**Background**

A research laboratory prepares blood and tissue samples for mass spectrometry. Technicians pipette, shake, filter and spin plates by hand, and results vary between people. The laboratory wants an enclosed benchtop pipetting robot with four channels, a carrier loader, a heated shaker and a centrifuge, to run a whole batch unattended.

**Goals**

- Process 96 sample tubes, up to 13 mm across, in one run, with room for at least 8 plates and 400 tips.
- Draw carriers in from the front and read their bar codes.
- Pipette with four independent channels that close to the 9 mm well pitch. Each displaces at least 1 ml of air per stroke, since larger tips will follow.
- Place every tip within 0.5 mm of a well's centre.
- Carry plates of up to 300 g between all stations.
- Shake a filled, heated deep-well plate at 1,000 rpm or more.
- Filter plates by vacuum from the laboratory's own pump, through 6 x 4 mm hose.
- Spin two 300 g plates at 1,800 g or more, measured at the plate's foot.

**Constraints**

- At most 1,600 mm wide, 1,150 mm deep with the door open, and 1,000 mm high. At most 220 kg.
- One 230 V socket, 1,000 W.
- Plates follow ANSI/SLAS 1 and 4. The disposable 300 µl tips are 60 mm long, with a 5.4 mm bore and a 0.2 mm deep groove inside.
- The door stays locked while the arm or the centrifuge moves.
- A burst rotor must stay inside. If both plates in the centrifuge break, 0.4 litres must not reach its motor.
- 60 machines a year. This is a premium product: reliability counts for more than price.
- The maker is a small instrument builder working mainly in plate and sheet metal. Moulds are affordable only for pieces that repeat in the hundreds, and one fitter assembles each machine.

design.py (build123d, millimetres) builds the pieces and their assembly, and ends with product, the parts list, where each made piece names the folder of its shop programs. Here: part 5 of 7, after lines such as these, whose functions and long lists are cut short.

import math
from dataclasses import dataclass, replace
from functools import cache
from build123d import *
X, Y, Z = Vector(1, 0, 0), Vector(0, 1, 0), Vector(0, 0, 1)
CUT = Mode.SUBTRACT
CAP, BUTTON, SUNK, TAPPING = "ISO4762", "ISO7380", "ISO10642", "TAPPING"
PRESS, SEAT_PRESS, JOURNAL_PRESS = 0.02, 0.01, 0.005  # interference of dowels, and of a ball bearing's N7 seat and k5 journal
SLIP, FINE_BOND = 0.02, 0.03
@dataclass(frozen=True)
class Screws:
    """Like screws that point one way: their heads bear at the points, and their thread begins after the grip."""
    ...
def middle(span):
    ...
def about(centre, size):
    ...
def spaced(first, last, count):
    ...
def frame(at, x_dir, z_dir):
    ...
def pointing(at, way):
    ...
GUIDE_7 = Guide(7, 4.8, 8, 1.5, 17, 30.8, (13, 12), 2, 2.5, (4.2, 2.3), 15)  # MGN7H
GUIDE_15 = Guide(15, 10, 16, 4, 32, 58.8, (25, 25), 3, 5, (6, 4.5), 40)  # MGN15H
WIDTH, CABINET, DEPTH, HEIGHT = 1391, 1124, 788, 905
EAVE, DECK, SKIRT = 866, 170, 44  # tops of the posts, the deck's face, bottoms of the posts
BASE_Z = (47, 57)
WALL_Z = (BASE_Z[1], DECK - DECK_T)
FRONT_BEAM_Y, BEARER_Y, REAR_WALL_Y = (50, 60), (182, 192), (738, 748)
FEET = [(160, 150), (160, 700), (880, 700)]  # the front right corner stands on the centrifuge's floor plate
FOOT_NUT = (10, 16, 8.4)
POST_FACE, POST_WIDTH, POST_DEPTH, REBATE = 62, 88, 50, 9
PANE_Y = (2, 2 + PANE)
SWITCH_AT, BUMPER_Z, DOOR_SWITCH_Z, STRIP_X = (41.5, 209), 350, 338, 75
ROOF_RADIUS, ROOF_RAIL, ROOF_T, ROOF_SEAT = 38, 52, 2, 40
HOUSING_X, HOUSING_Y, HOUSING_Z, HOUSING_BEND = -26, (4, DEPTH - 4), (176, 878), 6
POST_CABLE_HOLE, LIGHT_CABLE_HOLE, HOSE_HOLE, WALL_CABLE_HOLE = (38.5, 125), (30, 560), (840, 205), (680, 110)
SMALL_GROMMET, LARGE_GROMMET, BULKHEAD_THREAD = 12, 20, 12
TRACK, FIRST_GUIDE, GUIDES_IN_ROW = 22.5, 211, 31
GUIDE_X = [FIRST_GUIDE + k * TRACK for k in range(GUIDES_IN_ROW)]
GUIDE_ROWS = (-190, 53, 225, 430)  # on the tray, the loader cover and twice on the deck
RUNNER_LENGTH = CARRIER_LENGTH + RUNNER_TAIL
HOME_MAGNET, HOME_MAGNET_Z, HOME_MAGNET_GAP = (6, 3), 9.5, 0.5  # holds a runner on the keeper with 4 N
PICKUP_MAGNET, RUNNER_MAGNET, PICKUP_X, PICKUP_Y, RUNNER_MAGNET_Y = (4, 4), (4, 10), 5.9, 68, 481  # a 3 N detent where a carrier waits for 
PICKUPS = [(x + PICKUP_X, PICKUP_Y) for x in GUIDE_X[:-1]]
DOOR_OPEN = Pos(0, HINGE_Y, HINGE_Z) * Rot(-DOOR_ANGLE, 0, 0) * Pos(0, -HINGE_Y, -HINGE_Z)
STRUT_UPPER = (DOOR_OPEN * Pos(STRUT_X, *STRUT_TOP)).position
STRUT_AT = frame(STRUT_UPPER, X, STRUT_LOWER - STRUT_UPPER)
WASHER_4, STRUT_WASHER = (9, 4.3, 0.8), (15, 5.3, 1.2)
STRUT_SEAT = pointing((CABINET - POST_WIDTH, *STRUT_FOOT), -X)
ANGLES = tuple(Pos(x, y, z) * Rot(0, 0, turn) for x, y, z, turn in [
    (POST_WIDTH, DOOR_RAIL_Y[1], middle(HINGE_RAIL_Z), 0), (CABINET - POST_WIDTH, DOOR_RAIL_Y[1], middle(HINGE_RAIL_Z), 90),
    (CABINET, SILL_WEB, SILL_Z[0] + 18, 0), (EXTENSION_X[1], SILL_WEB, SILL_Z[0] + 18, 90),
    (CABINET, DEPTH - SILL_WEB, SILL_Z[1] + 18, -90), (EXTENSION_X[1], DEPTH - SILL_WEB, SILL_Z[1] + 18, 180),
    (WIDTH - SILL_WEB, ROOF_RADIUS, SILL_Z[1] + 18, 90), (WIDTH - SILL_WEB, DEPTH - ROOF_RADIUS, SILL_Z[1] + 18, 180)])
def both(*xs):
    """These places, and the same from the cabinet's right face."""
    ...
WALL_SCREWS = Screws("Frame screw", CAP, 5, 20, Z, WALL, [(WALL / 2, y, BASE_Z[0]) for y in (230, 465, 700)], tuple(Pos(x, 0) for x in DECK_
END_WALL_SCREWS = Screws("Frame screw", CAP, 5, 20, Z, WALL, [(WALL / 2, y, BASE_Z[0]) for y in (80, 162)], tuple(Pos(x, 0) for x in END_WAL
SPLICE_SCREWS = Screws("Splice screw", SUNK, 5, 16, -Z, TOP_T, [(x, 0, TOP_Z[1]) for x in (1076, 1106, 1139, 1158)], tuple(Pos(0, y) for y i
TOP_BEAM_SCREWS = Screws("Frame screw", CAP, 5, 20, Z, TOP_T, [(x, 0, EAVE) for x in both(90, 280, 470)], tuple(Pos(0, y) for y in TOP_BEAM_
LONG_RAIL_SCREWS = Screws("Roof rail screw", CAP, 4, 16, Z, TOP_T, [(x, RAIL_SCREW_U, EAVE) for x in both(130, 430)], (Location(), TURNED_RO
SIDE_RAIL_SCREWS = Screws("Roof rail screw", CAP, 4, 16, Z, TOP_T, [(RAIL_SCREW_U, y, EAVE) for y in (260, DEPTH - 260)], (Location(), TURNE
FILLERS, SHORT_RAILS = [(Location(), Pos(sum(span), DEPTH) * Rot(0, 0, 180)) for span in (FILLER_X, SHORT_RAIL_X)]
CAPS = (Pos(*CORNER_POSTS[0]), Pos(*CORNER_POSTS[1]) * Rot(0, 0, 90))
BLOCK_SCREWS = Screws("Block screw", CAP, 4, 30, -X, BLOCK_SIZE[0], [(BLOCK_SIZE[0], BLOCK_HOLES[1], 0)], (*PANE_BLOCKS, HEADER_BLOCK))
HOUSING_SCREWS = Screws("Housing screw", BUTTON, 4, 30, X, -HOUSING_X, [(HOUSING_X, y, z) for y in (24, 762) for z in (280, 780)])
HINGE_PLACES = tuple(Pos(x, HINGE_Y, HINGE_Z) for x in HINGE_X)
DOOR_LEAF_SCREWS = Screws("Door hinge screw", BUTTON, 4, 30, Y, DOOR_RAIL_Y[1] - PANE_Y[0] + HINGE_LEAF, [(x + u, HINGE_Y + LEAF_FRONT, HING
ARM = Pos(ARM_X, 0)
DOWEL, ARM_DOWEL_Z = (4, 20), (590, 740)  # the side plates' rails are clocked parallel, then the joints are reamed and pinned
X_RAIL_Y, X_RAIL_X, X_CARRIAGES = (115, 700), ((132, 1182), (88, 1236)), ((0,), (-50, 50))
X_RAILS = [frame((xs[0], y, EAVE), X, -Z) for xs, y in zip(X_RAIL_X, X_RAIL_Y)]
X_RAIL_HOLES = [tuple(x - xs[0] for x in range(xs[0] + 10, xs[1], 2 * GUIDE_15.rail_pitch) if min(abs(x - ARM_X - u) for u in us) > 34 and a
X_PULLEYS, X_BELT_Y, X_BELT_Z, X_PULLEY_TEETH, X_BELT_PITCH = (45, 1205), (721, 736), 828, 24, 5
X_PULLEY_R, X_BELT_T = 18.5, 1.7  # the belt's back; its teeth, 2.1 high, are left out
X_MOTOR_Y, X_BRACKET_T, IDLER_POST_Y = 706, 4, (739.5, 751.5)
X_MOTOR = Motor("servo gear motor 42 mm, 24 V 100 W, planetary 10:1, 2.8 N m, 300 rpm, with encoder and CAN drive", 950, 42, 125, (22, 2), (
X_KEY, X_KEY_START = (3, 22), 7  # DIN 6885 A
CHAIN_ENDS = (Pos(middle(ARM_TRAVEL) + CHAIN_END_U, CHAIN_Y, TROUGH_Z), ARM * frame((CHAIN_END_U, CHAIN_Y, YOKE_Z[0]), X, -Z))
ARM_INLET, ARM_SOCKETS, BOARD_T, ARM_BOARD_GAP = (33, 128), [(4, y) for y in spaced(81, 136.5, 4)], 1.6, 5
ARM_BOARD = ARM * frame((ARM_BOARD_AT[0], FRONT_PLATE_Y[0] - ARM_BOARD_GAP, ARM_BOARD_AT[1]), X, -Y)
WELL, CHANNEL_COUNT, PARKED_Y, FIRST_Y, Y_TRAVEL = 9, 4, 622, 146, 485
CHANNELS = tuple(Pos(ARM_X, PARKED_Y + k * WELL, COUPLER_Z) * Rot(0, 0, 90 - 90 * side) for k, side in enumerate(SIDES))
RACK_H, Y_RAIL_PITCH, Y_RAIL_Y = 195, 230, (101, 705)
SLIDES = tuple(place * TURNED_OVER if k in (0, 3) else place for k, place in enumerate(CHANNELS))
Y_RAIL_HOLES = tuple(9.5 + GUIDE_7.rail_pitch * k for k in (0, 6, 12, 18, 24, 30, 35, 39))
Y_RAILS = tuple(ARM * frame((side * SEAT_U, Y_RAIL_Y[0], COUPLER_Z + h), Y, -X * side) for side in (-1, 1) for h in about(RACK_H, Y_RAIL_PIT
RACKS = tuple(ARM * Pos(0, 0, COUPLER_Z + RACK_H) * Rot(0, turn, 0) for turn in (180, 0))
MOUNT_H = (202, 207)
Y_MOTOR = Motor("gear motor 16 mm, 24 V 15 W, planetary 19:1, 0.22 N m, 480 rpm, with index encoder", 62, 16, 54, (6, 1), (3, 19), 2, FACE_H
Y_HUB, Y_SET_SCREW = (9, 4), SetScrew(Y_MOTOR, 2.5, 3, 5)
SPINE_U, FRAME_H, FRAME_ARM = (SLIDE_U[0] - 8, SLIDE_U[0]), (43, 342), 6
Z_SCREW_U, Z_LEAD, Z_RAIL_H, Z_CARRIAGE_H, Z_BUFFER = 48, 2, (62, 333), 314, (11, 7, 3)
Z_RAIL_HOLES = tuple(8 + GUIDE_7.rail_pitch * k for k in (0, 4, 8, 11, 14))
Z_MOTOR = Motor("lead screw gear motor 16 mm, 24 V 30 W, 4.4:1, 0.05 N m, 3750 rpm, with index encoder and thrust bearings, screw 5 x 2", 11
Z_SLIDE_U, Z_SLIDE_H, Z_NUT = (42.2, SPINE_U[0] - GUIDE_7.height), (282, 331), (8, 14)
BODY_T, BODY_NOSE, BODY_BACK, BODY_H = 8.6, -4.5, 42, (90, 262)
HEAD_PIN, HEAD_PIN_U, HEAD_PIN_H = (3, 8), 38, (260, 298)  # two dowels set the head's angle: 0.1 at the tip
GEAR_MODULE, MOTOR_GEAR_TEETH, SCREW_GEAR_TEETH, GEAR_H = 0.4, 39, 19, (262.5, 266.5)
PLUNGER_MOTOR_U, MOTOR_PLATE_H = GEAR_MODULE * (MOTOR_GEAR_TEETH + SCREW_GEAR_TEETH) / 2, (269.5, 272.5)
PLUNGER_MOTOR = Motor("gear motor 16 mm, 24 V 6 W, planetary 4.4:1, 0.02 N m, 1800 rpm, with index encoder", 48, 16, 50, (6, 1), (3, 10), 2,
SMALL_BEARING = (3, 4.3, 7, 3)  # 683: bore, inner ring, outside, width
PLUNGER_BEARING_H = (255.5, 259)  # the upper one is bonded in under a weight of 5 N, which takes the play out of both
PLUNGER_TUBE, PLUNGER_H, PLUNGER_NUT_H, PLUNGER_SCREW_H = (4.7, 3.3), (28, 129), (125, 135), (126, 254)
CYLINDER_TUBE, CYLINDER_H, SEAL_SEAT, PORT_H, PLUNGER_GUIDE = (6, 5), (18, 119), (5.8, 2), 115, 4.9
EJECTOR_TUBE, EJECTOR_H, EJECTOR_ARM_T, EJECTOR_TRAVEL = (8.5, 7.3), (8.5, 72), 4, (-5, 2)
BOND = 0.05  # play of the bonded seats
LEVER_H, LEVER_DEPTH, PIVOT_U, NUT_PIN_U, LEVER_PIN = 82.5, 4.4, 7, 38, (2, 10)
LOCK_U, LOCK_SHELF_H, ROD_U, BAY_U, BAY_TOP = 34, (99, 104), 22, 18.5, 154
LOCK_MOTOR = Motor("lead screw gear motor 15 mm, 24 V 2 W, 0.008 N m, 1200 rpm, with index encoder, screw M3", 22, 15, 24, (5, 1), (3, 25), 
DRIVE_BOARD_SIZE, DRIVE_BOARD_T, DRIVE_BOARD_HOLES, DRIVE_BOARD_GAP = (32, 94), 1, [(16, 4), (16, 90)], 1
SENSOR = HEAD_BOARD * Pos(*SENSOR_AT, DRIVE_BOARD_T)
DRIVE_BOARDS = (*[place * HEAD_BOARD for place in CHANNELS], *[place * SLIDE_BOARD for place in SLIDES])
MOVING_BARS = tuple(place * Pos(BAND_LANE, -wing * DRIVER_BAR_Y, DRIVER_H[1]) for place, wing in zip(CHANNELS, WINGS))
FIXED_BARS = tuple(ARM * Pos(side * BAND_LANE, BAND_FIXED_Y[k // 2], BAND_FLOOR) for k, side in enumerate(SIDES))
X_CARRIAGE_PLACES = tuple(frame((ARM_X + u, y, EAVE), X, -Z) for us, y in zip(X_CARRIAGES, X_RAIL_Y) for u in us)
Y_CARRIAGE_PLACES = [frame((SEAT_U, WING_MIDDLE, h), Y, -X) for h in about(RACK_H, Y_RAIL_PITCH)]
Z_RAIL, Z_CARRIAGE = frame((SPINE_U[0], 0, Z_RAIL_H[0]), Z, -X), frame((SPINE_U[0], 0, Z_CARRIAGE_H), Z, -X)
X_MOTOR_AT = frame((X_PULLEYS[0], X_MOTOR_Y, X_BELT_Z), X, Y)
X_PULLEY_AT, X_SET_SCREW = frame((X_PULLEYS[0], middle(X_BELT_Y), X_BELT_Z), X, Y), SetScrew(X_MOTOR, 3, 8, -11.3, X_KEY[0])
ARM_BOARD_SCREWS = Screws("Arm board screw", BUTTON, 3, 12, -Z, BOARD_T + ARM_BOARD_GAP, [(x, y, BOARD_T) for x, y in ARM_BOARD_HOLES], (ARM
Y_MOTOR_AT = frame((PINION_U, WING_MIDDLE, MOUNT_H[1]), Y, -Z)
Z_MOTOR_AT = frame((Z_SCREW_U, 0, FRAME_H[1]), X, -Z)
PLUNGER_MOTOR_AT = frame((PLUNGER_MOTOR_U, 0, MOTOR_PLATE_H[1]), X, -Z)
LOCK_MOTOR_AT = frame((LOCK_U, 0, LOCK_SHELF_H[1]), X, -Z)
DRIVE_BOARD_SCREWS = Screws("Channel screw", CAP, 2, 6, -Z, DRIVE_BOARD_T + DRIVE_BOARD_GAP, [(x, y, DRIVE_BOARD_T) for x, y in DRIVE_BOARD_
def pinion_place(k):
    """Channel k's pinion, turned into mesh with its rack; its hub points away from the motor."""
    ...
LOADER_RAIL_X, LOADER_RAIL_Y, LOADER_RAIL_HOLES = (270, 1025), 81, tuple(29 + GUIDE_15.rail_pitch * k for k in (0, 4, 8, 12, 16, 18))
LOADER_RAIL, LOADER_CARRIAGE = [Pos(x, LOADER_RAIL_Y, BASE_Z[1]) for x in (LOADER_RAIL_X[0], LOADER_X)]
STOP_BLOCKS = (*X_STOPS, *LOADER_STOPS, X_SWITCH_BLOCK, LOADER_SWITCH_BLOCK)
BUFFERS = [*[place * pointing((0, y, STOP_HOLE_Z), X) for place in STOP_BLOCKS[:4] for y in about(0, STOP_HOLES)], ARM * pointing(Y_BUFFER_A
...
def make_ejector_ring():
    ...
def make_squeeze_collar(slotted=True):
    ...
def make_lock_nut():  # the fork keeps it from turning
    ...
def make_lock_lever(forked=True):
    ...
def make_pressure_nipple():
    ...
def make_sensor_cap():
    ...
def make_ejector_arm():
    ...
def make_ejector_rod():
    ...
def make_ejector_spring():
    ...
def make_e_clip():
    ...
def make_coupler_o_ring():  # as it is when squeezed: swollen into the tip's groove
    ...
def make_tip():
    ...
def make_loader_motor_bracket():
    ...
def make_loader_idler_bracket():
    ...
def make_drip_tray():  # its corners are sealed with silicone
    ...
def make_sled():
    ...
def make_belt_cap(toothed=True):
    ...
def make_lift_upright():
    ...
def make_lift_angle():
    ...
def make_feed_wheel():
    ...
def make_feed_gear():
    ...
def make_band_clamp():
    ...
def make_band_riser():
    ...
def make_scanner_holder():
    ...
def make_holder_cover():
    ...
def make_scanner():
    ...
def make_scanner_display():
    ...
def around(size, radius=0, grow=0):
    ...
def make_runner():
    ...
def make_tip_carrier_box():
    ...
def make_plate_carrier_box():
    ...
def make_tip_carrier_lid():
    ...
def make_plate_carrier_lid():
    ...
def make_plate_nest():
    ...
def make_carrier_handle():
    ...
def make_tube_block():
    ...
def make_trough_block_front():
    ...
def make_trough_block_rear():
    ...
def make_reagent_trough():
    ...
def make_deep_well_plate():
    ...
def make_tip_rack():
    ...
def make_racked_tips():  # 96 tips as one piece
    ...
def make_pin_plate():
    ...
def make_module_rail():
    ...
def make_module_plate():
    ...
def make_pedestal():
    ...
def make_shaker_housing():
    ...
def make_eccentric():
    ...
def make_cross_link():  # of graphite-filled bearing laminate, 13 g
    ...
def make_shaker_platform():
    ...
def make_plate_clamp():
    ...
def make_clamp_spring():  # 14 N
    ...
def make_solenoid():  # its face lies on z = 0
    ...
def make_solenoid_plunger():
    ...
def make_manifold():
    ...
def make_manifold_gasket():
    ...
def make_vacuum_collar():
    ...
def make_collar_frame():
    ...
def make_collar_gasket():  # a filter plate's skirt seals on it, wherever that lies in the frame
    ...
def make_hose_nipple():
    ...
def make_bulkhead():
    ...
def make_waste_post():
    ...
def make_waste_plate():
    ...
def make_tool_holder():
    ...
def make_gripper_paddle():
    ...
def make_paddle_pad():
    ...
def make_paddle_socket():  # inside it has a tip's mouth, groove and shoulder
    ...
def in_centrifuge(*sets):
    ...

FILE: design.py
def make_floor_plate():
    with BuildPart() as piece:
        prism("z", rectangle(FLOOR_X, FLOOR_Y, 4), (0, FLOOR_T))
        through(DOCK_LOW_SCREWS, PILLAR_SCREWS, DRUM_SCREWS, SHROUD_SCREWS, BIN_GUIDE_SCREWS)
        tapped(EARTH_SCREWS, SERVO_DRIVE_SCREWS, depth=FLOOR_T)
    return piece.part


@cache
def make_dock_block():
    with BuildPart() as piece:
        prism("z", around(DOCK_SIZE), (FLOOR_T, BASE_Z[0]))
        tapped(DOCK_LOW_SCREWS.own(), DOCK_TOP_SCREWS.own())
    return piece.part


def make_drum():
    with BuildPart() as piece:
        turned(rectangle((RING_R, DRUM_R), (FLOOR_T, DRUM_TOP)))
        with BuildSketch(*[Plane(Vector(x, y, DRUM_SLOT_Z), x_dir=Z.cross(Vector(x, y)), z_dir=(x, y, 0)) for x, y in circle(DRUM_R, DRUM_SLOTS)]):
            SlotOverall(*DRUM_SLOT)
        extrude(amount=-2 * DRUM_T, mode=CUT)
        holes("x", [(0, DRUM_CABLE_Z)], LARGE_GROMMET, (0, DRUM_R))
    return piece.part


@cache
def make_drum_ring():
    with BuildPart() as piece:
        turned(rectangle((RING_R - RING_WIDTH, RING_R - 0.05), (0, RING_T)))
        holes("z", RING_HOLES, DRUM_SCREWS.d, (0, RING_T))
        holes("z", circle(RING_R - RING_WIDTH / 2, CLIP_ANGLES), CLIP_HOLE, (0, RING_T))
    return piece.part


@cache
def make_lead_clip():
    half = CLIP_EYE / 2 + 1.2
    with BuildPart() as piece:
        prism("y", [(-half, 0), (-half, -CLIP_DROP - half, half), (half, -CLIP_DROP - half, half), (half, 0)], about(0, 6))
        holes("y", [(0, -CLIP_DROP)], CLIP_EYE, about(0, 6))
        turned([(0, 0), (CLIP_HOLE / 2 + PRESS, 0), (CLIP_HOLE / 2 + PRESS, 5), (CLIP_HOLE / 2 - 0.5, 6), (0, 6)])
    return piece.part


def make_chamber_floor():
    with BuildPart() as piece:
        turned(rectangle((CHAMBER_COLLAR[0] / 2 + 0.05, RING_R - 0.05), CHAMBER_FLOOR_Z))
    return piece.part


def make_chamber_collar():
    return sleeve(*CHAMBER_COLLAR)


def make_slinger():  # keeps drops out of the gap between hub and collar
    return sleeve(SLINGER[0], HUB_D - 0.4, SLINGER[1])


def opening(grow=0):
    return rectangle(about(0, OPENING[0] + 2 * grow), about(-BUCKET_R, OPENING[1] + 2 * grow), OPENING[1] / 2 + grow)


def make_centrifuge_lid():
    zs = (DRUM_TOP, LID_TOP)
    with BuildPart() as piece:
        rounds("z", [(0, 0)], 2 * DRUM_R, zs)
        windows("z", [opening()], zs)
        windows("z", [rectangle(about(HATCH_SCREW_AT[0], 22), about(LID_CAP_Y, 31), 1)], zs)
        through(*in_centrifuge(CENTRIFUGE_LID_SCREWS, LID_CAP_SCREWS))
        tapped(*in_centrifuge(HATCH_RAIL_SCREWS, HATCH_FRAME_SCREWS, HATCH_SWITCH_SCREWS))
    return piece.part


def make_lid_cap():
    wide, deep, high = LID_CAP_SIZE
    with BuildPart() as piece:
        prism("z", rectangle(about(0, wide), about(LID_CAP_Y, deep), 6), (LID_TOP, LID_TOP + high))
        fillet(piece.edges().group_by(Axis.Z)[-1], 2)
        block(about(HATCH_SCREW_AT[0], 19), HATCH_LUG_Y, (HATCH_SCREW_AT[1] - 8, LID_TOP))
        windows("y", [rectangle(about(HATCH_SCREW_AT[0], 5.3), (HATCH_SCREW_AT[1] - 12, HATCH_SCREW_AT[1] + 2.65), 2.65)], HATCH_LUG_Y)
        through(*in_centrifuge(HATCH_MOTOR_SCREWS))
        holes("z", [(x, y) for x, y, _ in LID_CAP_SCREWS.points], 2.3, (LID_TOP, LID_TOP + high - 1.2))
    return piece.part


def make_hatch():
    half, radius, back = OPENING[0] / 2 + HATCH_LAP, OPENING[1] / 2 + HATCH_LAP, HATCH_NUT_Y[1]
    side = [(half, -BUCKET_R - radius, radius), (half, SHOULDER_Y[0], 1), (SHOULDER_X, SHOULDER_Y[0], 1), (SHOULDER_X, SHOULDER_Y[1], 2), (half, SHOULDER_Y[1], 1), (half, back, 25),
            (12, back, 2), (12, HATCH_CARRIAGE_Y + 15, 3)]
    with BuildPart() as piece:
        prism("z", side + [(-x, y, r) for x, y, r in side[::-1]], HATCH_Z)
        through(*in_centrifuge(HATCH_SCREWS, HATCH_NUT_SCREWS))
    return piece.part


def make_hatch_frame():  # it closes the gap under the lid, and its lips carry the hatch when a hand leans on it
    (inner, outer), rim, top, wall = HATCH_WALL_X, HATCH_SEAL[0], (FRAME_UNDERSIDE, DRUM_TOP), (HATCH_LIP_Z[0], DRUM_TOP)
    with BuildPart() as piece:
        prism("z", opening(rim), top)
        prism("z", rectangle((-outer, outer), (SHOULDER_Y[0] - 20, OPENING[1] / 2 - BUCKET_R + rim), 2), top)
        windows("z", [opening()], top)
        for side in (-1, 1):
            block((side * inner, side * outer), HATCH_WALL_Y, wall)
            block((side * (inner - 7), side * inner), HATCH_WALL_Y, HATCH_LIP_Z)
        block(about(0, 40), HATCH_POST_Y, wall)
        block(about(0, 40), (HATCH_POST_Y[1], HATCH_POST_Y[1] + rim), HATCH_LIP_Z)
        through(*in_centrifuge(HATCH_FRAME_SCREWS), d=3.8)  # wide holes for the scatter of a long print
        through(*in_centrifuge(HATCH_SWITCH_SCREWS), d=2.8)
    return piece.part


def make_hatch_seal():
    zs = (FRAME_UNDERSIDE - HATCH_SEAL[1], FRAME_UNDERSIDE)
    with BuildPart() as piece:
        prism("z", opening(HATCH_SEAL[0]), zs)
        windows("z", [opening()], zs)
    return piece.part


@cache
def make_hatch_switch():  # drawn pressed, from between its holes
    (long, thick, high), foot = MICROSWITCH, -2.9
    with BuildPart() as piece:
        block(about(0, long), about(0, thick), (foot, foot + high))
        rounds("z", [(-2.5, 0)], 2, (0, MICROSWITCH_PRESSED))
        for x in (-8, 0.8, 8):
            block(about(x, 0.5), about(0, 3.2), (foot - 6.4, foot))
        holes("y", [(x, 0) for x in about(0, MICROSWITCH_HOLES)], 2.35, about(0, thick))
    return piece.part


def make_hatch_nut():
    with BuildPart() as piece:
        block(about(HATCH_SCREW_AT[0], 16), HATCH_NUT_Y, (HATCH_Z[1], DRUM_TOP - 1))
        holes("y", [HATCH_SCREW_AT], HATCH_MOTOR.shaft[0], HATCH_NUT_Y)
        tapped(*in_centrifuge(HATCH_NUT_SCREWS), depth=7)
    return piece.part


@cache
def make_pillar():
    low, high = FLOOR_T, MOTOR_DECK_Z[0] - MOUNT[1]
    with BuildPart() as piece:
        rounds("z", [(0, 0)], PILLAR_D, (low, high))
        tapped(floor_screws("", 6, 20, [(0, 0)], (Location(),)), Screws("", CAP, 6, 12, -Z, 0, [(0, 0, high)]))
    return piece.part


@cache
def make_rubber_mount():
    with BuildPart() as piece:
        turned([(0, -12), (3, -12), (3, 0), (MOUNT[0] / 2, 0), (MOUNT[0] / 2, MOUNT[1]), (3, MOUNT[1]), (3, MOUNT[1] - 7), (0, MOUNT[1] - 7)])
    return piece.part


def make_motor_deck():
    with BuildPart() as piece:
        turned(rectangle((ROTOR_MOTOR.pilot[0] / 2 + 0.15, MOTOR_DECK_R), MOTOR_DECK_Z))
        through(*in_centrifuge(MOUNT_TOP_SCREWS))
        tapped(*in_centrifuge(ROTOR_MOTOR_SCREWS), depth=8)
    return piece.part


def make_rotor_hub():
    (low, high), bore, spigot = HUB_Z, (ROTOR_MOTOR.shaft[0] + SLIP) / 2, HUB_SPIGOT[0] / 2 - 0.02
    top, core = high + HUB_SPIGOT[1], HUB_SEAT_BORE / 2
    with BuildPart() as piece:
        turned([(bore, low), (HUB_D / 2 - 0.5, low), (HUB_D / 2, low + 0.5), (HUB_D / 2, high), (spigot, high), (spigot, top - 0.5), (spigot - 0.5, top), (0, top),
                (0, SHAFT_END + 2.4), (core, SHAFT_END + 0.6), (core, SHAFT_END), (bore, SHAFT_END)])
        holes("x", [(0, HUB_SET_SCREW.z)], HUB_SET_SCREW.d, (0, HUB_D))
        through(HUB_SCREW.own())
        tapped(*in_centrifuge(ROTOR_SCREWS))
    return piece.part


def make_rotor_motor_shaft():
    end = ROTOR_MOTOR.shaft[1]
    with BuildPart() as piece:
        add(keyed_rotor(ROTOR_MOTOR, 5.1, (6, end - 2)))  # the hub's set screw stands in the keyway in place of a key
        chamfer(piece.edges().group_by(Axis.Z)[-1], SHAFT_CHAMFER)
        holes("z", [(0, 0)], HUB_SCREW.d, (end - 12.5, end))  # DIN 332 DS M5
    return piece.part


def make_rotor():
    (inner, outer), reach, bar = ROTOR_ARM_X, ROTOR_ARM_Y, ROTOR_BAR / 2
    side = [(inner, bar, 5.5), (inner, reach, 3), (outer, reach, 3), (outer, -reach, 3), (inner, -reach, 3), (inner, -bar, 5.5)]
    with BuildPart() as piece:
        prism("z", side + [(-x, -y, r) for x, y, r in side], ROTOR_Z)
        holes("z", [(0, 0)], HUB_SPIGOT[0], ROTOR_Z)
        holes("x", [(y, middle(ROTOR_Z)) for y in about(0, 2 * BUCKET_R)], BUCKET_PIN[0], about(0, 2 * outer))
        through(*in_centrifuge(ROTOR_SCREWS))
    return piece.part


@cache
def make_bucket():
    (low, rim), (under, floor), pin, bevel = BUCKET_Z, BUCKET_FLOOR_Z, middle(ROTOR_Z), LEAD_IN["Bucket"]
    (end, flank), (room_x, room_y), top = [size / 2 for size in BUCKET_SIZE], [size / 2 for size in BUCKET_POCKET], pin + BUCKET_EAR[1]
    with BuildPart() as piece:
        prism("z", around(BUCKET_SIZE), BUCKET_FLOOR_Z)
        block((-end, end), about(0, KEELS[0]), (low, under))
        for side in (-1, 1):
            windows("z", [rectangle((-room_x, room_x), (side * KEELS[1] / 2, side * (KEELS[0] / 2 - KEELS[1])), 5.2)], (low, under))
            prism("x", [(side * y, z) for y, z in ((room_y, floor), (flank, floor), (flank, rim), (room_y + bevel, rim), (room_y, rim - bevel))], (-end, end))
            prism("y", [(side * x, z) for x, z in ((room_x, floor), (end, floor), (end, top), (room_x + bevel, top), (room_x, top - bevel))], about(0, BUCKET_EAR[0]))
        block(about(0, PADDLE_NOTCH), (-flank, flank), (floor, rim), CUT)
        for side in (-1, 1):
            windows("x", [rectangle(about(0, HOOK[0]), (low - HOOK[0], pin + HOOK[0] / 2), HOOK[0] / 2)], sorted((side * end, side * (end - HOOK[1]))))
    return piece.part


@cache
def make_bucket_pin():  # pressed in from inside with a retaining compound, so that spinning pulls it onto its shoulder
    d, long, (head, reach) = BUCKET_PIN[0] + PRESS, BUCKET_PIN[1], BUCKET_JOURNAL
    with BuildPart() as piece:
        turned([(0, -reach), (head / 2, -reach), (head / 2, 0), (d / 2, 0), (d / 2, long - 1.5), (d / 2 - 0.4, long), (0, long)])
    return piece.part


def make_servo_drive():
    with BuildPart() as piece:
        prism("z", around(SERVO_DRIVE_SIZE, 2), (0, SERVO_DRIVE_SIZE[2]))
        windows("y", [rectangle(about(x, 4), (38, SERVO_DRIVE_SIZE[2])) for x in spaced(-56, 56, 15)], about(0, SERVO_DRIVE_SIZE[1]))
        block(about(0, SERVO_DRIVE_SIZE[0] + 2 * SERVO_DRIVE_FOOT[0]), about(0, SERVO_DRIVE_SIZE[1] - 8), (0, SERVO_DRIVE_FOOT[1]))
        through(SERVO_DRIVE_SCREWS.own())
    return piece.part


def make_shroud():
    front, back = SHROUD_Y
    with BuildPart() as piece:
        bent("x", [(front + 22, FLOOR_T), (front, FLOOR_T), (front, SHROUD_TOP), (back, SHROUD_TOP)], SHROUD_X, -SHROUD_T, SHROUD_T)
        holes("z", [(0, 0)], 2 * DRUM_R + 1, (FLOOR_T, SHROUD_TOP))
        tapped(*in_centrifuge(SHROUD_SCREWS), depth=SHROUD_T)
    return piece.part

# Waste bin

def make_bin():
    """It lies on its back, with its front face at z = 0."""
    back, xs, centre = BIN_Y[0] - BIN_Y[1], BIN_X, middle(BIN_X)
    with BuildPart() as piece:
        bent("x", [(BIN_TOP, 0), (FLOOR_T, 0), (FLOOR_T, back), (BIN_TOP, back)], xs, BIN_T, BIN_T)
        rim = [(xs[0], BIN_TOP - BIN_RIM), (xs[0] + BIN_RIM, BIN_TOP), (xs[0], BIN_TOP)]
        windows("z", [rim, [(sum(xs) - x, y) for x, y in rim], rectangle(about(centre, BIN_TAB + 4), (BIN_SLOT_Z, BIN_TOP))], (-BIN_T, 0))
        bent("x", [(BIN_SLOT_Z, 0), (BIN_GRIP_Z, 0), BIN_GRIP_END], about(centre, BIN_TAB - 4), -BIN_T, 6)
    return piece.part


@cache
def make_bin_side():
    (front, back), low = BIN_Y, FLOOR_T + BIN_T
    with BuildPart() as piece:
        prism("x", [(front + BIN_T, low, BIN_T), (back - BIN_T, low, BIN_T), (back - BIN_T, BIN_TOP), (front + 12, BIN_TOP), (front + BIN_T, BIN_TOP - BIN_RIM)], (0, BIN_T))
    return piece.part


def make_bin_guide():
    left, right = BIN_GUIDE_X
    with BuildPart() as piece:
        bent("y", [(right, FLOOR_T), (left, FLOOR_T), (left, BIN_GUIDE_TOP), (right, BIN_GUIDE_TOP)], BIN_GUIDE_Y, -BRACKET_T, BRACKET_T)
        tapped(BIN_GUIDE_SCREWS, depth=BRACKET_T)
    return piece.part


# Electrics

def make_master_board():
    return board(MASTER_SIZE, BOARD_T, MASTER_BOARD_HOLES, 3.2)


@cache
def make_standoff():
    with BuildPart() as piece:
        with BuildSketch():
            RegularPolygon(2.75, 6, major_radius=False)
        extrude(amount=MASTER_GAP)
        rounds("z", [(0, 0)], 3, (-6, 0))
        holes("z", [(0, 0)], 3, (MASTER_GAP - 6, MASTER_GAP))
    return piece.part


def make_power_supply():
    long, wide, high = SUPPLY_SIZE
    with BuildPart() as piece:
        prism("z", around(SUPPLY_SIZE), (0, high))
        block((-long / 2, 17 - long / 2), about(0, wide - 4), (18, high), CUT)
        rounds("z", [(9 - long / 2, y) for y in spaced(-38, 38, 9)], 6, (18, 21))  # terminals
        windows("z", [rectangle(about(x, 4), about(0, 80), 2) for x in spaced(-40, 90, 14)], (high - 2, high))
        holes("z", SUPPLY_HOLES, 4, (0, 5))
    return piece.part


def make_battery():
    with BuildPart() as piece:
        prism("z", around(BATTERY_SIZE, 3), (0, BATTERY_SIZE[2]))
        holes("z", SUPPLY_HOLES, 4, (0, 5))
    return piece.part


def make_inlet():
    front, pins = INLET_FLANGE[2], [(-7, 3), (7, 3), (0, 7)]
    with BuildPart() as piece:
        prism("z", around(INLET_FLANGE, 8), (0, front))
        prism("z", around(INLET_BODY, 2), (-24, 0))
        windows("z", [[(-12, -3), (12, -3), (12, 8), (7, 13), (-7, 13), (-12, 8)]], (front - 16.5, front))
        windows("z", [rectangle(about(0, 24), (-14, -7))], (front - 1, front))  # fuse drawer
        for x, y in pins:
            block(about(x, 2), about(y, 4), (front - 17, front - 1.5))
            block(about(x, 0.8), about(y, 6.3), (-32, -24))
        through(INLET_SCREWS.own())
    return piece.part


def make_fan_frame():
    with BuildPart() as piece:
        prism("z", around(FAN_SIZE, 4), (0, FAN_SIZE[2]))
        holes("z", [(0, 0)], FAN_BORE, (0, FAN_SIZE[2]))
        for size in ((FAN_BORE + 2, 4), (4, FAN_BORE + 2)):
            prism("z", around(size), (0, 3))
        turned([(0, 0), (FAN_HUB / 2, 0), (FAN_HUB / 2, 3), (4, 3), (4, 16), (0, 16)])
        through(FAN_SCREWS.own())
    return piece.part


def make_fan_rotor():
    with BuildPart() as piece:
        turned([(4.05, 3.1), (FAN_HUB / 2, 3.1), (FAN_HUB / 2, 24, 2), (0, 24), (0, 16.1), (4.05, 16.1)])
        with Locations(*[Rot(0, 0, 360 * k / 7) * Pos(26, 0, 14) * Rot(45, 0, 0) for k in range(7)]):
            Box(20, 22, 1.2)
    return piece.part


def make_usb_socket():
    with BuildPart() as piece:
        turned([(0, -24), (10, -24), (10, 0), (13, 0), (13, 2.5), (0, 2.5)])
        windows("z", [around((8.5, 8))], (-8, 2.5))
    return piece.part


def make_deck_gland():  # drawn tightened on its lead
    (d, _, long), bore = GLAND_THREAD, SHAKER_LEAD / 2
    with BuildPart() as piece:
        with BuildSketch():
            RegularPolygon(7.5, 6, major_radius=False)
        extrude(amount=3.5)
        turned([(0, -long), (d / 2, -long), (d / 2, 5.5), (8.35, 5.5), (8.35, 17), (5.5, 22), (0, 22)])
        holes("z", [(0, 0)], 2 * bore, (-long, 22))
    return piece.part


@cache
def make_earth_tag():
    with BuildPart() as piece:
        prism("z", [(-4.5, -4.5, 4), (4.5, -4.5), (16, -2), (16, 2), (4.5, 4.5), (-4.5, 4.5, 4)], (0, 1))
        holes("z", [(0, 0)], 4.3, (0, 1))
    return piece.part


if __name__ == "__main__":
    assembly = Compound(children=[
        make_base_plate(),  # Base plate-1
        *[Pos(x, y) * make_foot() for x, y in FEET],  # Foot
        *[Pos(x, y, BASE_Z[0] - FOOT_NUT[2]) * nut(*FOOT_NUT) for x, y in FEET],  # Foot nut
        make_front_beam(),  # Front beam-1
        make_deck_bearer(),  # Deck bearer-1
        make_rear_wall(),  # Rear wall-1
        make_outer_wall(),  # Outer wall-1
        *[place * make_deck_wall() for place in WALL_SCREWS.places[1:]],  # Deck wall
        *[place * make_end_wall() for place in END_WALL_SCREWS.places],  # End wall
        make_apron(),  # Apron-1
        make_deck(),  # Deck-1
        make_deck_hatch(),  # Deck hatch-1
        make_deck_ledge(),  # Deck ledge-1
        make_deck_gasket(),  # Deck gasket-1
        make_loader_cover(),  # Loader cover-1
        make_tray(),  # Tray-1
        make_guide_strip(),  # Guide strip-1
        make_tray_rib(),  # Tray rib-1
        make_tray_bracket_left(),  # Tray bracket left-1
        make_tray_bracket_right(),  # Tray bracket right-1
        *[Pos(x, y, DECK) * make_track_guide() for y in GUIDE_ROWS for x in GUIDE_X],  # Track guide
        make_stop_comb(),  # Stop comb-1
        make_keeper_bar(),  # Keeper bar-1
        make_keeper_lip(),  # Keeper lip-1
        *[Pos(x, y, WALL_Z[1]) * magnet(*PICKUP_MAGNET) for x, y in PICKUPS],  # Pick-up magnet
        make_left_kerb(),  # Left kerb-1
        make_rear_kerb(),  # Rear kerb-1
        make_front_post_left(),  # Front post left-1
        make_front_post_right(),  # Front post right-1
        make_rear_post_left(),  # Rear post left-1
        make_rear_post_right(),  # Rear post right-1
        make_corner_post_front(),  # Corner post front-1
        make_corner_post_rear(),  # Corner post rear-1
        make_top_plate(),  # Top plate-1
        make_extension_top_plate(),  # Extension top plate-1
        *[place * make_top_beam() for place in TOP_BEAM_SCREWS.places],  # Top beam
        *[place * make_splice_bar() for place in SPLICE_SCREWS.places],  # Splice bar
        *[place * make_roof_rail() for place in LONG_RAIL_SCREWS.places],  # Roof rail
        *[place * make_roof_side_rail() for place in SIDE_RAIL_SCREWS.places],  # Roof side rail
        *[place * make_roof_filler() for place in FILLERS],  # Roof filler
        *[place * make_extension_roof_rail() for place in SHORT_RAILS],  # Extension roof rail
        make_roof_end_rail(),  # Roof end rail-1
        *[place * make_corner_cap() for place in CAPS],  # Corner cap
        make_roof(),  # Roof-1
        make_extension_roof(),  # Extension roof-1
        make_corner_gusset(),  # Corner gusset-1
        make_front_sill(),  # Front sill-1
        make_rear_sill(),  # Rear sill-1
        make_side_sill(),  # Side sill-1
        *[place * make_corner_angle() for place in ANGLES],  # Corner angle
        *[place * make_pane_block() for place in BLOCK_SCREWS.places],  # Pane block
        make_extension_front_pane(),  # Extension front pane-1
        make_extension_rear_pane(),  # Extension rear pane-1
        make_extension_side_pane(),  # Extension side pane-1
        make_rear_pane(),  # Rear pane-1
        make_rear_ledge(),  # Rear ledge-1
        make_left_housing(),  # Left housing-1
        *[seat * Pos(0, 0, ROOF_T) * sleeve(10, 4.3, -HOUSING_X - ROOF_T) for seat in HOUSING_SCREWS.seats()],  # Housing spacer
        make_cable_cover(),  # Cable cover-1
        make_header(),  # Header-1
        frame((SWITCH_AT[0], 0, SWITCH_AT[1]), X, -Y) * make_power_switch(),  # Power switch-1
        frame((SWITCH_AT[0], 0, SWITCH_AT[1]), X, -Y) * make_power_switch_button(),  # Power switch button-1
        make_door_switch(),  # Door switch-1
        *[pointing((x, REBATE, BUMPER_Z), Y) * make_door_bumper() for x in both(STRIP_X)],  # Door bumper
        DOOR_OPEN * pointing((CABINET - STRIP_X, PANE_Y[1], DOOR_SWITCH_Z), -Y) * make_door_bumper(),  # Door stud-1
        *[Pos(x - STRIP_X, 0) * make_door_seal() for x in both(STRIP_X)],  # Door seal
        make_upper_pane(),  # Upper pane-1
        make_hinge_rail(),  # Hinge rail-1
        *[place * make_hinge_fixed_leaf() for place in HINGE_PLACES],  # Hinge fixed leaf
        *[DOOR_OPEN * place * make_hinge_door_leaf() for place in HINGE_PLACES],  # Hinge door leaf
        DOOR_OPEN * make_door_pane(),  # Door pane-1
        DOOR_OPEN * make_door_rail(),  # Door rail-1
        DOOR_OPEN * make_door_handle(),  # Door handle-1
        DOOR_OPEN * make_light_strip(),  # Light strip-1
        DOOR_OPEN * make_strut_block(),  # Strut block-1
        DOOR_OPEN * pointing((STRIP_X, PANE_Y[1], DOOR_SWITCH_Z), Y) * make_door_striker(),  # Door striker-1
        *[seat * Pos(0, 0, DOOR_LEAF_SCREWS.grip) * sleeve(*WASHER_4) for seat in DOOR_LEAF_SCREWS.seats()],  # Hinge washer
        *[seat * Pos(0, 0, DOOR_LEAF_SCREWS.grip + WASHER_4[2]) * make_dome_nut() for seat in DOOR_LEAF_SCREWS.seats()],  # Dome nut
        STRUT_AT * make_gas_spring_tube(),  # Gas spring tube-1
        STRUT_AT * make_gas_spring_rod(),  # Gas spring rod-1
        pointing(STRUT_UPPER - X * 3.5, X) * shoulder_screw(6, 8, 5, 9.5, (10, 4.5)),  # Upper strut pin-1
        STRUT_SEAT * sleeve(*STRUT_WASHER),  # Strut washer-1
        STRUT_SEAT * Pos(0, 0, STRUT_WASHER[2]) * shoulder_screw(6, 12, 5, 9.5, (10, 4.5)),  # Lower strut pin-1
        STRUT_SEAT * Pos(0, 0, STRUT_WASHER[2]) * sleeve(10, 6.1, 5),  # Strut spacer-1
        X_RAILS[0] * rail(GUIDE_15, X_RAIL_X[0][1] - X_RAIL_X[0][0], X_RAIL_HOLES[0]),  # Front X rail-1
        X_RAILS[1] * rail(GUIDE_15, X_RAIL_X[1][1] - X_RAIL_X[1][0], X_RAIL_HOLES[1]),  # Rear X rail-1
        X_CARRIAGE_PLACES[0] * carriage(GUIDE_15),  # Front X carriage-1
        *[place * carriage(GUIDE_15) for place in X_CARRIAGE_PLACES[1:]],  # Rear X carriage
        make_x_motor_bracket(),  # X motor bracket-1
        X_MOTOR_AT * motor_case(X_MOTOR),  # X motor-1
        X_MOTOR_AT * keyed_rotor(X_MOTOR, X_KEY[0], (X_KEY_START, X_KEY_START + X_KEY[1])),  # X motor shaft-1
        X_MOTOR_AT * make_x_key(),  # X key-1
        X_PULLEY_AT * pulley(X_PULLEY_R, 15, X_MOTOR.shaft[0] + SLIP, 5, X_SET_SCREW),  # X pulley-1
        X_PULLEY_AT * tightened(X_SET_SCREW),  # X set screw-1
        make_idler_post(),  # Idler post-1
        pointing((X_PULLEYS[1], middle(X_BELT_Y), X_BELT_Z), -Y) * pulley(X_PULLEY_R, 15, 8.05, 2),  # X idler-1
        pointing((X_PULLEYS[1], IDLER_POST_Y[0], X_BELT_Z), -Y) * shoulder_screw(8, 20, 6, 11, (13, 5.5)),  # X idler pin-1
        belt(X_PULLEYS, X_BELT_Z, X_PULLEY_R, X_BELT_T, X_BELT_Y),  # X belt-1
        *[place * make_stop_block() for place in STOP_BLOCKS],  # Stop block
        *[place * make_buffer() for place in BUFFERS],  # Buffer
        *[place * make_home_switch() for place in HOME_SWITCHES],  # Home switch
        make_cable_trough(),  # Cable trough-1
        *[place * make_chain_end() for place in CHAIN_ENDS],  # Chain end
        make_tower_guide(),  # Tower guide-1
        ARM * make_arm_left_plate(),  # Arm left plate-1
        ARM * make_arm_right_plate(),  # Arm right plate-1
        ARM * make_arm_front_plate(),  # Arm front plate-1
        ARM * make_tower(),  # Tower-1
        ARM * make_tower_cover(),  # Tower cover-1
        ARM * make_tower_shoe(),  # Tower shoe-1
        ARM * make_front_yoke(),  # Front yoke-1
        ARM * make_rear_yoke(),  # Rear yoke-1
        ARM * make_belt_block(),  # Belt block-1
        ARM * make_belt_clamp(),  # Belt clamp-1
        ARM * make_end_block(),  # End block-1
        ARM * make_drip_guard(),  # Drip guard-1
        ARM * make_arm_skirt(),  # Arm skirt-1
        ARM * make_cable_bracket(),  # Cable bracket-1
        ARM * make_band_trough(),  # Band trough-1
        *[place * make_band_driver() for place in CHANNELS],  # Band driver
        *[place * make_band_bar() for place in (*MOVING_BARS, *FIXED_BARS)],  # Band bar
        *[place * dowel(*DOWEL) for place in DOWELS],  # Dowel pin
        ARM_BOARD * make_arm_board(),  # Arm board-1
        *[seat * Pos(0, 0, BOARD_T) * sleeve(6, 3.2, ARM_BOARD_GAP) for seat in ARM_BOARD_SCREWS.seats()],  # Arm board spacer
        *[place * rail(GUIDE_7, Y_RAIL_Y[1] - Y_RAIL_Y[0], Y_RAIL_HOLES) for place in Y_RAILS],  # Y rail
        *[place * make_y_rack() for place in RACKS],  # Y rack
        *[place * at * carriage(GUIDE_7) for place in SLIDES for at in Y_CARRIAGE_PLACES],  # Y carriage
        *[place * make_y_slide() for place in SLIDES],  # Y slide
        *[place * make_y_motor_mount() for place in SLIDES],  # Y motor mount
        *[place * Y_MOTOR_AT * motor_case(Y_MOTOR) for place in SLIDES],  # Y motor
        *[pinion_place(k) * Pos(0, 0, RACK_H - MOUNT_H[1]) * motor_rotor(Y_MOTOR) for k in range(CHANNEL_COUNT)],  # Y motor shaft
        *[pinion_place(k) * make_y_pinion() for k in range(CHANNEL_COUNT)],  # Y pinion
        *[pinion_place(k) * tightened(Y_SET_SCREW) for k in range(CHANNEL_COUNT)],  # Y set screw
        *[place * make_channel_frame() for place in CHANNELS],  # Channel frame
        *[place * Z_RAIL * rail(GUIDE_7, Z_RAIL_H[1] - Z_RAIL_H[0], Z_RAIL_HOLES) for place in CHANNELS],  # Z rail
        *[place * Z_CARRIAGE * carriage(GUIDE_7) for place in CHANNELS],  # Z carriage
        *[place * Z_MOTOR_AT * motor_case(Z_MOTOR) for place in CHANNELS],  # Z motor
        *[place * Z_MOTOR_AT * motor_rotor(Z_MOTOR, (SMALL_BEARING[0] + JOURNAL_PRESS, 4.5)) for place in CHANNELS],  # Z motor lead screw
        *[place * Pos(Z_SCREW_U, 0, FRAME_H[0] + 3) * sleeve(SMALL_BEARING[2], SMALL_BEARING[1] + 0.1, SMALL_BEARING[3]) for place in CHANNELS],  # Z bearing outer ring
        *[place * Pos(Z_SCREW_U, 0, FRAME_H[0] + 3) * sleeve(SMALL_BEARING[1], SMALL_BEARING[0], SMALL_BEARING[3]) for place in CHANNELS],  # Z bearing inner ring
        *[place * make_z_slide() for place in CHANNELS],  # Z slide
        *[place * Pos(Z_SCREW_U, 0, FRAME_H[1] - FRAME_ARM - Z_BUFFER[2]) * make_z_buffer() for place in CHANNELS],  # Z buffer
        *[place * Pos(Z_SCREW_U, 0, Z_SLIDE_H[0]) * sleeve(Z_NUT[0] - BOND, Z_MOTOR.shaft[0], Z_NUT[1]) for place in CHANNELS],  # Z nut
        *[place * make_head_body() for place in CHANNELS],  # Head body
        *[place * pointing((HEAD_PIN_U, BODY_T / 2 - HEAD_PIN[1] / 2, h), Y) * dowel(*HEAD_PIN) for place in CHANNELS for h in HEAD_PIN_H],  # Head pin
        *[place * make_motor_plate() for place in CHANNELS],  # Motor plate
        *[place * PLUNGER_MOTOR_AT * motor_case(PLUNGER_MOTOR) for place in CHANNELS],  # Plunger motor
        *[place * PLUNGER_MOTOR_AT * motor_rotor(PLUNGER_MOTOR) for place in CHANNELS],  # Plunger motor shaft
        *[place * Pos(PLUNGER_MOTOR_U, 0, middle(GEAR_H)) * make_motor_gear() for place in CHANNELS],  # Motor gear
        *[place * Pos(0, 0, middle(GEAR_H)) * Rot(180, 0, 0) * make_screw_gear() for place in CHANNELS],  # Screw gear
        *[place * Pos(0, 0, h) * sleeve(SMALL_BEARING[2], SMALL_BEARING[1] + 0.1, SMALL_BEARING[3]) for place in CHANNELS for h in PLUNGER_BEARING_H],  # Plunger bearing outer ring
        *[place * Pos(0, 0, h) * sleeve(SMALL_BEARING[1], SMALL_BEARING[0], SMALL_BEARING[3]) for place in CHANNELS for h in PLUNGER_BEARING_H],  # Plunger bearing inner ring
        *[place * make_plunger_screw() for place in CHANNELS],  # Plunger lead screw
        *[place * make_plunger_nut() for place in CHANNELS],  # Plunger nut
        *[place * make_preload_nut() for place in CHANNELS],  # Preload nut
        *[place * Pos(0, 0, PLUNGER_NUT_H[1]) * make_preload_spring() for place in CHANNELS],  # Preload spring
        *[place * make_plunger() for place in CHANNELS],  # Plunger
        *[place * make_plunger_plug() for place in CHANNELS],  # Plunger plug
        *[place * Pos(0, 0, CYLINDER_H[1]) * sleeve(SEAL_SEAT[0] + 0.1, PLUNGER_TUBE[0] - 0.1, SEAL_SEAT[1]) for place in CHANNELS],  # Plunger seal
        *[place * make_cylinder() for place in CHANNELS],  # Cylinder
        *[place * make_cylinder_plug() for place in CHANNELS],  # Cylinder plug
        *[place * make_coupler() for place in CHANNELS],  # Coupler
        *[place * make_coupler_o_ring() for place in CHANNELS],  # Coupler O-ring
        *[place * make_pressure_nipple() for place in CHANNELS],  # Pressure nipple
        *[place * SENSOR * make_sensor_cap() for place in CHANNELS],  # Sensor cap
        *[place * make_squeeze_sleeve() for place in CHANNELS],  # Squeeze sleeve
        *[place * make_squeeze_ring() for place in CHANNELS],  # Squeeze ring
        *[place * make_squeeze_collar() for place in CHANNELS],  # Squeeze collar
        *[place * pointing((u, -LEVER_PIN[1] / 2, LEVER_H), Y) * dowel(*LEVER_PIN) for place in CHANNELS for u in (PIVOT_U, NUT_PIN_U)],  # Lever pin
        *[place * make_lock_lever() for place in CHANNELS],  # Lock lever
        *[place * make_lock_nut() for place in CHANNELS],  # Lock nut

        *[place * LOCK_MOTOR_AT * motor_case(LOCK_MOTOR) for place in CHANNELS],  # Lock motor
        *[place * LOCK_MOTOR_AT * motor_rotor(LOCK_MOTOR) for place in CHANNELS],  # Lock motor lead screw
        *[place * make_ejector_sleeve() for place in CHANNELS],  # Ejector sleeve
        *[place * make_ejector_ring() for place in CHANNELS],  # Ejector ring
        *[place * make_ejector_arm() for place in CHANNELS],  # Ejector arm
        *[place * Pos(ROD_U, 0) * make_ejector_rod() for place in CHANNELS],  # Ejector rod
        *[place * Pos(ROD_U, 0, EJECTOR_H[1]) * make_ejector_spring() for place in CHANNELS],  # Ejector spring
        *[place * Pos(ROD_U, 0, LOCK_SHELF_H[1] - EJECTOR_TRAVEL[0]) * Rot(0, 0, 90) * make_e_clip() for place in CHANNELS],  # Ejector clip
        *[place * make_tip() for place in CHANNELS],  # Tip
        *[place * make_drive_board() for place in (*DRIVE_BOARDS, SHAKER_BOARD)],  # Drive board
        *[seat * Pos(0, 0, DRIVE_BOARD_T) * sleeve(4, 2.2, DRIVE_BOARD_GAP) for seat in DRIVE_BOARD_SCREWS.seats() + SHAKER_BOARD_SCREWS.seats()],  # Drive board spacer
        LOADER_RAIL * rail(GUIDE_15, LOADER_RAIL_X[1] - LOADER_RAIL_X[0], LOADER_RAIL_HOLES),  # Loader rail-1
        LOADER_CARRIAGE * carriage(GUIDE_15),  # Loader carriage-1
        Pos(LOADER_PULLEYS[0], 0) * make_loader_motor_bracket(),  # Loader motor bracket-1
        Pos(LOADER_PULLEYS[1], 0) * make_loader_idler_bracket(),  # Loader idler bracket-1
        LOADER_MOTOR_AT * motor_case(LOADER_MOTOR),  # Loader motor-1
        LOADER_MOTOR_AT * motor_rotor(LOADER_MOTOR),  # Loader motor shaft-1
        LOADER_PULLEY_AT * pulley(LOADER_PULLEY_R, 6, LOADER_MOTOR.shaft[0] + SLIP, 6, LOADER_SET_SCREW),  # Loader pulley-1
        LOADER_PULLEY_AT * tightened(LOADER_SET_SCREW),  # Loader set screw-1
        pointing((LOADER_PULLEYS[1], middle(LOADER_BELT_Y), LOADER_BELT_Z), -Y) * pulley(LOADER_PULLEY_R, 6, 5.05, 7),  # Loader idler-1
        pointing((LOADER_PULLEYS[1], BRACKET_BACK - BRACKET_T, LOADER_BELT_Z), -Y) * shoulder_screw(5, 16, 4, 6, (9, 4)),  # Loader idler pin-1
        belt(LOADER_PULLEYS, LOADER_BELT_Z, LOADER_PULLEY_R, LOADER_BELT_T, LOADER_BELT_Y),  # Loader belt-1
        make_sled(),  # Sled-1
        make_drip_tray(),  # Drip tray-1
        make_belt_cap(),  # Belt cap-1
        make_lift_upright(),  # Lift upright-1
        LIFT_RAIL * rail(GUIDE_7, LIFT_RAIL_Z[1] - LIFT_RAIL_Z[0], LIFT_RAIL_HOLES),  # Lift rail-1
        LIFT_CARRIAGE * carriage(GUIDE_7),  # Lift carriage-1
        make_lift_angle(),  # Lift angle-1
        Pos(*LIFT_SCREW, LIFT_Z[0]) * sleeve(Z_NUT[0] - BOND, LIFT_MOTOR.shaft[0], Z_NUT[1]),  # Lift nut-1
        LIFT_MOTOR_AT * motor_case(LIFT_MOTOR),  # Lift motor-1
        LIFT_MOTOR_AT * motor_rotor(LIFT_MOTOR),  # Lift motor lead screw-1
        FEED_MOTOR_AT * motor_case(FEED_MOTOR),  # Feed motor-1
        FEED_MOTOR_AT * Rot(0, 0, -90) * motor_rotor(FEED_MOTOR),  # Feed motor shaft-1
        FEED_WHEEL * make_feed_wheel(),  # Feed wheel-1
        FEED_WHEEL * tightened(FEED_SET_SCREW),  # Feed set screw-1
        *[Pos(at) * Rot(turn, 0, 0) * frame((0, 0, 0), Z, X) * make_feed_gear() for at, turn in zip(FEED_GEARS, FEED_GEAR_TURNS)],  # Feed gear
        *[pointing((LIFT_X[0], at.Y, at.Z), -X) * shoulder_screw(*FEED_PIN, 4, 6, (10, 4)) for at in FEED_GEARS],  # Feed gear pin
        *[place * make_band_clamp() for place in BAND_CLAMPS],  # Band clamp
        BAND_CLAMPS[1] * make_band_riser(),  # Band riser-1
        make_scanner_holder(),  # Scanner holder-1
        make_holder_cover(),  # Holder cover-1
        SCANNER * make_scanner(),  # Scanner-1
        SCANNER * make_scanner_display(),  # Scanner display-1
        *[place * make_runner() for place in RUNNERS],  # Runner
        *[place * pointing((TRACK / 2, RUNNER_LENGTH - HOME_MAGNET_GAP, HOME_MAGNET_Z), -Y) * magnet(*HOME_MAGNET) for place in RUNNERS],  # Home magnet
        *[place * Pos(PICKUP_X, RUNNER_MAGNET_Y, RUNNER_MAGNET_GAP) * magnet(*RUNNER_MAGNET) for place in RUNNERS],  # Runner magnet
        TIP_CARRIER * make_tip_carrier_box(),  # Tip carrier box-1
        LIDS[0] * make_tip_carrier_lid(),  # Tip carrier lid-1
        *[seat * Pos(0, 0, TIP_LID_SCREWS.grip) * nut(*LID_NUT) for seat in TIP_LID_SCREWS.seats()],  # Tip lid nut
        PLATE_CARRIER * make_plate_carrier_box(),  # Plate carrier box-1
        LIDS[1] * make_plate_carrier_lid(),  # Plate carrier lid-1
        *[place * make_plate_nest() for place in NESTS],  # Plate nest
        SHAKER_NEST * make_plate_nest(),  # Shaker nest-1
        *[place * make_carrier_handle() for place in NARROW_CARRIERS],  # Carrier handle
        *[place * make_tube_block() for place in TUBE_BLOCKS],  # Tube block
        TROUGH_CARRIER * make_trough_block_front(),  # Trough block front-1
        TROUGH_CARRIER * make_trough_block_rear(),  # Trough block rear-1
        *[TROUGH_CARRIER * Pos(TRACK / 2, y, TROUGH_BLOCK_TOP) * make_reagent_trough() for y in TROUGH_SITES],  # Reagent trough
        *[place * Pos(0, 0, NEST_FLOOR) * make_deep_well_plate() for place in (*NESTS[:-1], SHAKER_NEST * Pos(0, -NEST_PLAY / 2))],  # Deep-well plate
        NESTS[-1] * Pos(0, 0, NEST_FLOOR) * make_pin_plate(),  # Pin plate-1
        *[place * make_tip_rack() for place in TIP_RACKS],  # Tip rack
        *[place * Pos(0, 0, RACK_SIZE[2]) * make_racked_tips() for place in TIP_RACKS],  # Racked tips
        *[place * Pos(x, 0) * make_module_rail() for place in MODULES for x in (0, MODULE_WIDTH - TRACK)],  # Module rail
        *[place * make_module_plate() for place in MODULES],  # Module plate
        *[place * make_pedestal() for place in MODULES],  # Pedestal
        SHAKER * make_shaker_housing(),  # Shaker housing-1
        SHAKER * Pos(0, 0, SHAKER_MOTOR.length) * motor_case(SHAKER_MOTOR),  # Shaker motor-1
        SHAKER * Pos(0, 0, SHAKER_MOTOR.length) * motor_rotor(SHAKER_MOTOR),  # Shaker motor shaft-1
        SHAKER * make_eccentric(),  # Eccentric-1
        SHAKER * tightened(SHAKER_SET_SCREW),  # Shaker set screw-1
        CRANK_SCREW.seats()[0] * sleeve(*CRANK_WASHER),  # Crank washer-1
        PLATFORM * make_plate_clamp(),  # Plate clamp-1
        PLATFORM * pointing((CLAMP_X, CLAMP_SPRING_Y, CLAMP_SPRING_Z), Y) * make_clamp_spring(),  # Clamp spring-1
        SOLENOID * make_solenoid(),  # Solenoid-1
        SOLENOID * make_solenoid_plunger(),  # Solenoid plunger-1
        PLATFORM * make_cross_link(),  # Cross link-1
        PLATFORM * Pos(0, 0, LINK_Z[1]) * sleeve(SHAKER_BEARING[1], SHAKER_BEARING[0], SHAKER_BEARING[3]),  # Shaker bearing inner ring-1
        PLATFORM * Pos(0, 0, LINK_Z[1]) * sleeve(SHAKER_BEARING[2], SHAKER_BEARING[1] + 0.1, SHAKER_BEARING[3]),  # Shaker bearing outer ring-1
        PLATFORM * make_shaker_platform(),  # Shaker platform-1
        *[place * dowel(*LINK_PIN) for u in about(0, LINK_PINS) for place in (PLATFORM * Pos(0, u, LINK_Z[0] + 0.5), SHAKER * Pos(u, 0, HOUSING_PIN_Z))],  # Platform pin
        PLATFORM * pointing((-PLATFORM_BOSS / 2, *HEATER_AT), X) * dowel(HEATER[0] - 2 * BOND, HEATER[1]),  # Heater-1
        MANIFOLD * make_manifold(),  # Manifold-1
        *[MANIFOLD * Pos(x, y, MANIFOLD_SIZE[2] - COLLAR_PIN[1] / 2) * dowel(*COLLAR_PIN) for x, y in COLLAR_PINS],  # Collar pin
        MANIFOLD * Pos(0, 0, MANIFOLD_SIZE[2]) * make_manifold_gasket(),  # Manifold gasket-1
        MANIFOLD * pointing((MANIFOLD_PORT[0], MANIFOLD_SIZE[1] / 2, MANIFOLD_PORT[1]), Y) * make_hose_nipple(),  # Hose nipple-1
        pointing((HOSE_HOLE[0], REAR_WALL_Y[1], HOSE_HOLE[1]), Y) * make_bulkhead(),  # Bulkhead-1
        VENT_SCREW.seats()[0] * sleeve(*VENT_WASHER),  # Vent washer-1
        *[place * Pos(0, 0, COLLAR_SIZE[2]) * make_collar_gasket() for place in COLLARS],  # Collar gasket
        *[place * make_vacuum_collar() for place in COLLARS],  # Vacuum collar
        *[place * Pos(0, 0, COLLAR_SIZE[2]) * make_collar_frame() for place in COLLARS],  # Collar frame
        *[place * make_waste_post() for place in WASTE_POST_SCREWS.places],  # Waste post
        make_waste_plate(),  # Waste plate-1
        TOOL_HOLDER * make_tool_holder(),  # Tool holder-1
        *[place * make_gripper_paddle() for place in PADDLES],  # Gripper paddle
        *[place * make_paddle_pad() for place in PADDLES],  # Paddle pad
        *[place * Pos(0, 0, PADDLE_SIZE[2]) * make_paddle_socket() for place in PADDLES],  # Paddle socket
        make_floor_plate(),  # Floor plate-1
        *[place * make_dock_block() for place in DOCKS],  # Dock block
        CENTRIFUGE * make_drum(),  # Drum-1
        *[CENTRIFUGE * Pos(0, 0, z) * make_drum_ring() for z in (FLOOR_T, DRUM_TOP - RING_T)],  # Drum ring
        CENTRIFUGE * make_chamber_floor(),  # Chamber floor-1
        *[place * make_lead_clip() for place in LEAD_CLIPS],  # Lead clip
        CENTRIFUGE * Pos(0, 0, CHAMBER_FLOOR_Z[0]) * make_chamber_collar(),  # Chamber collar-1
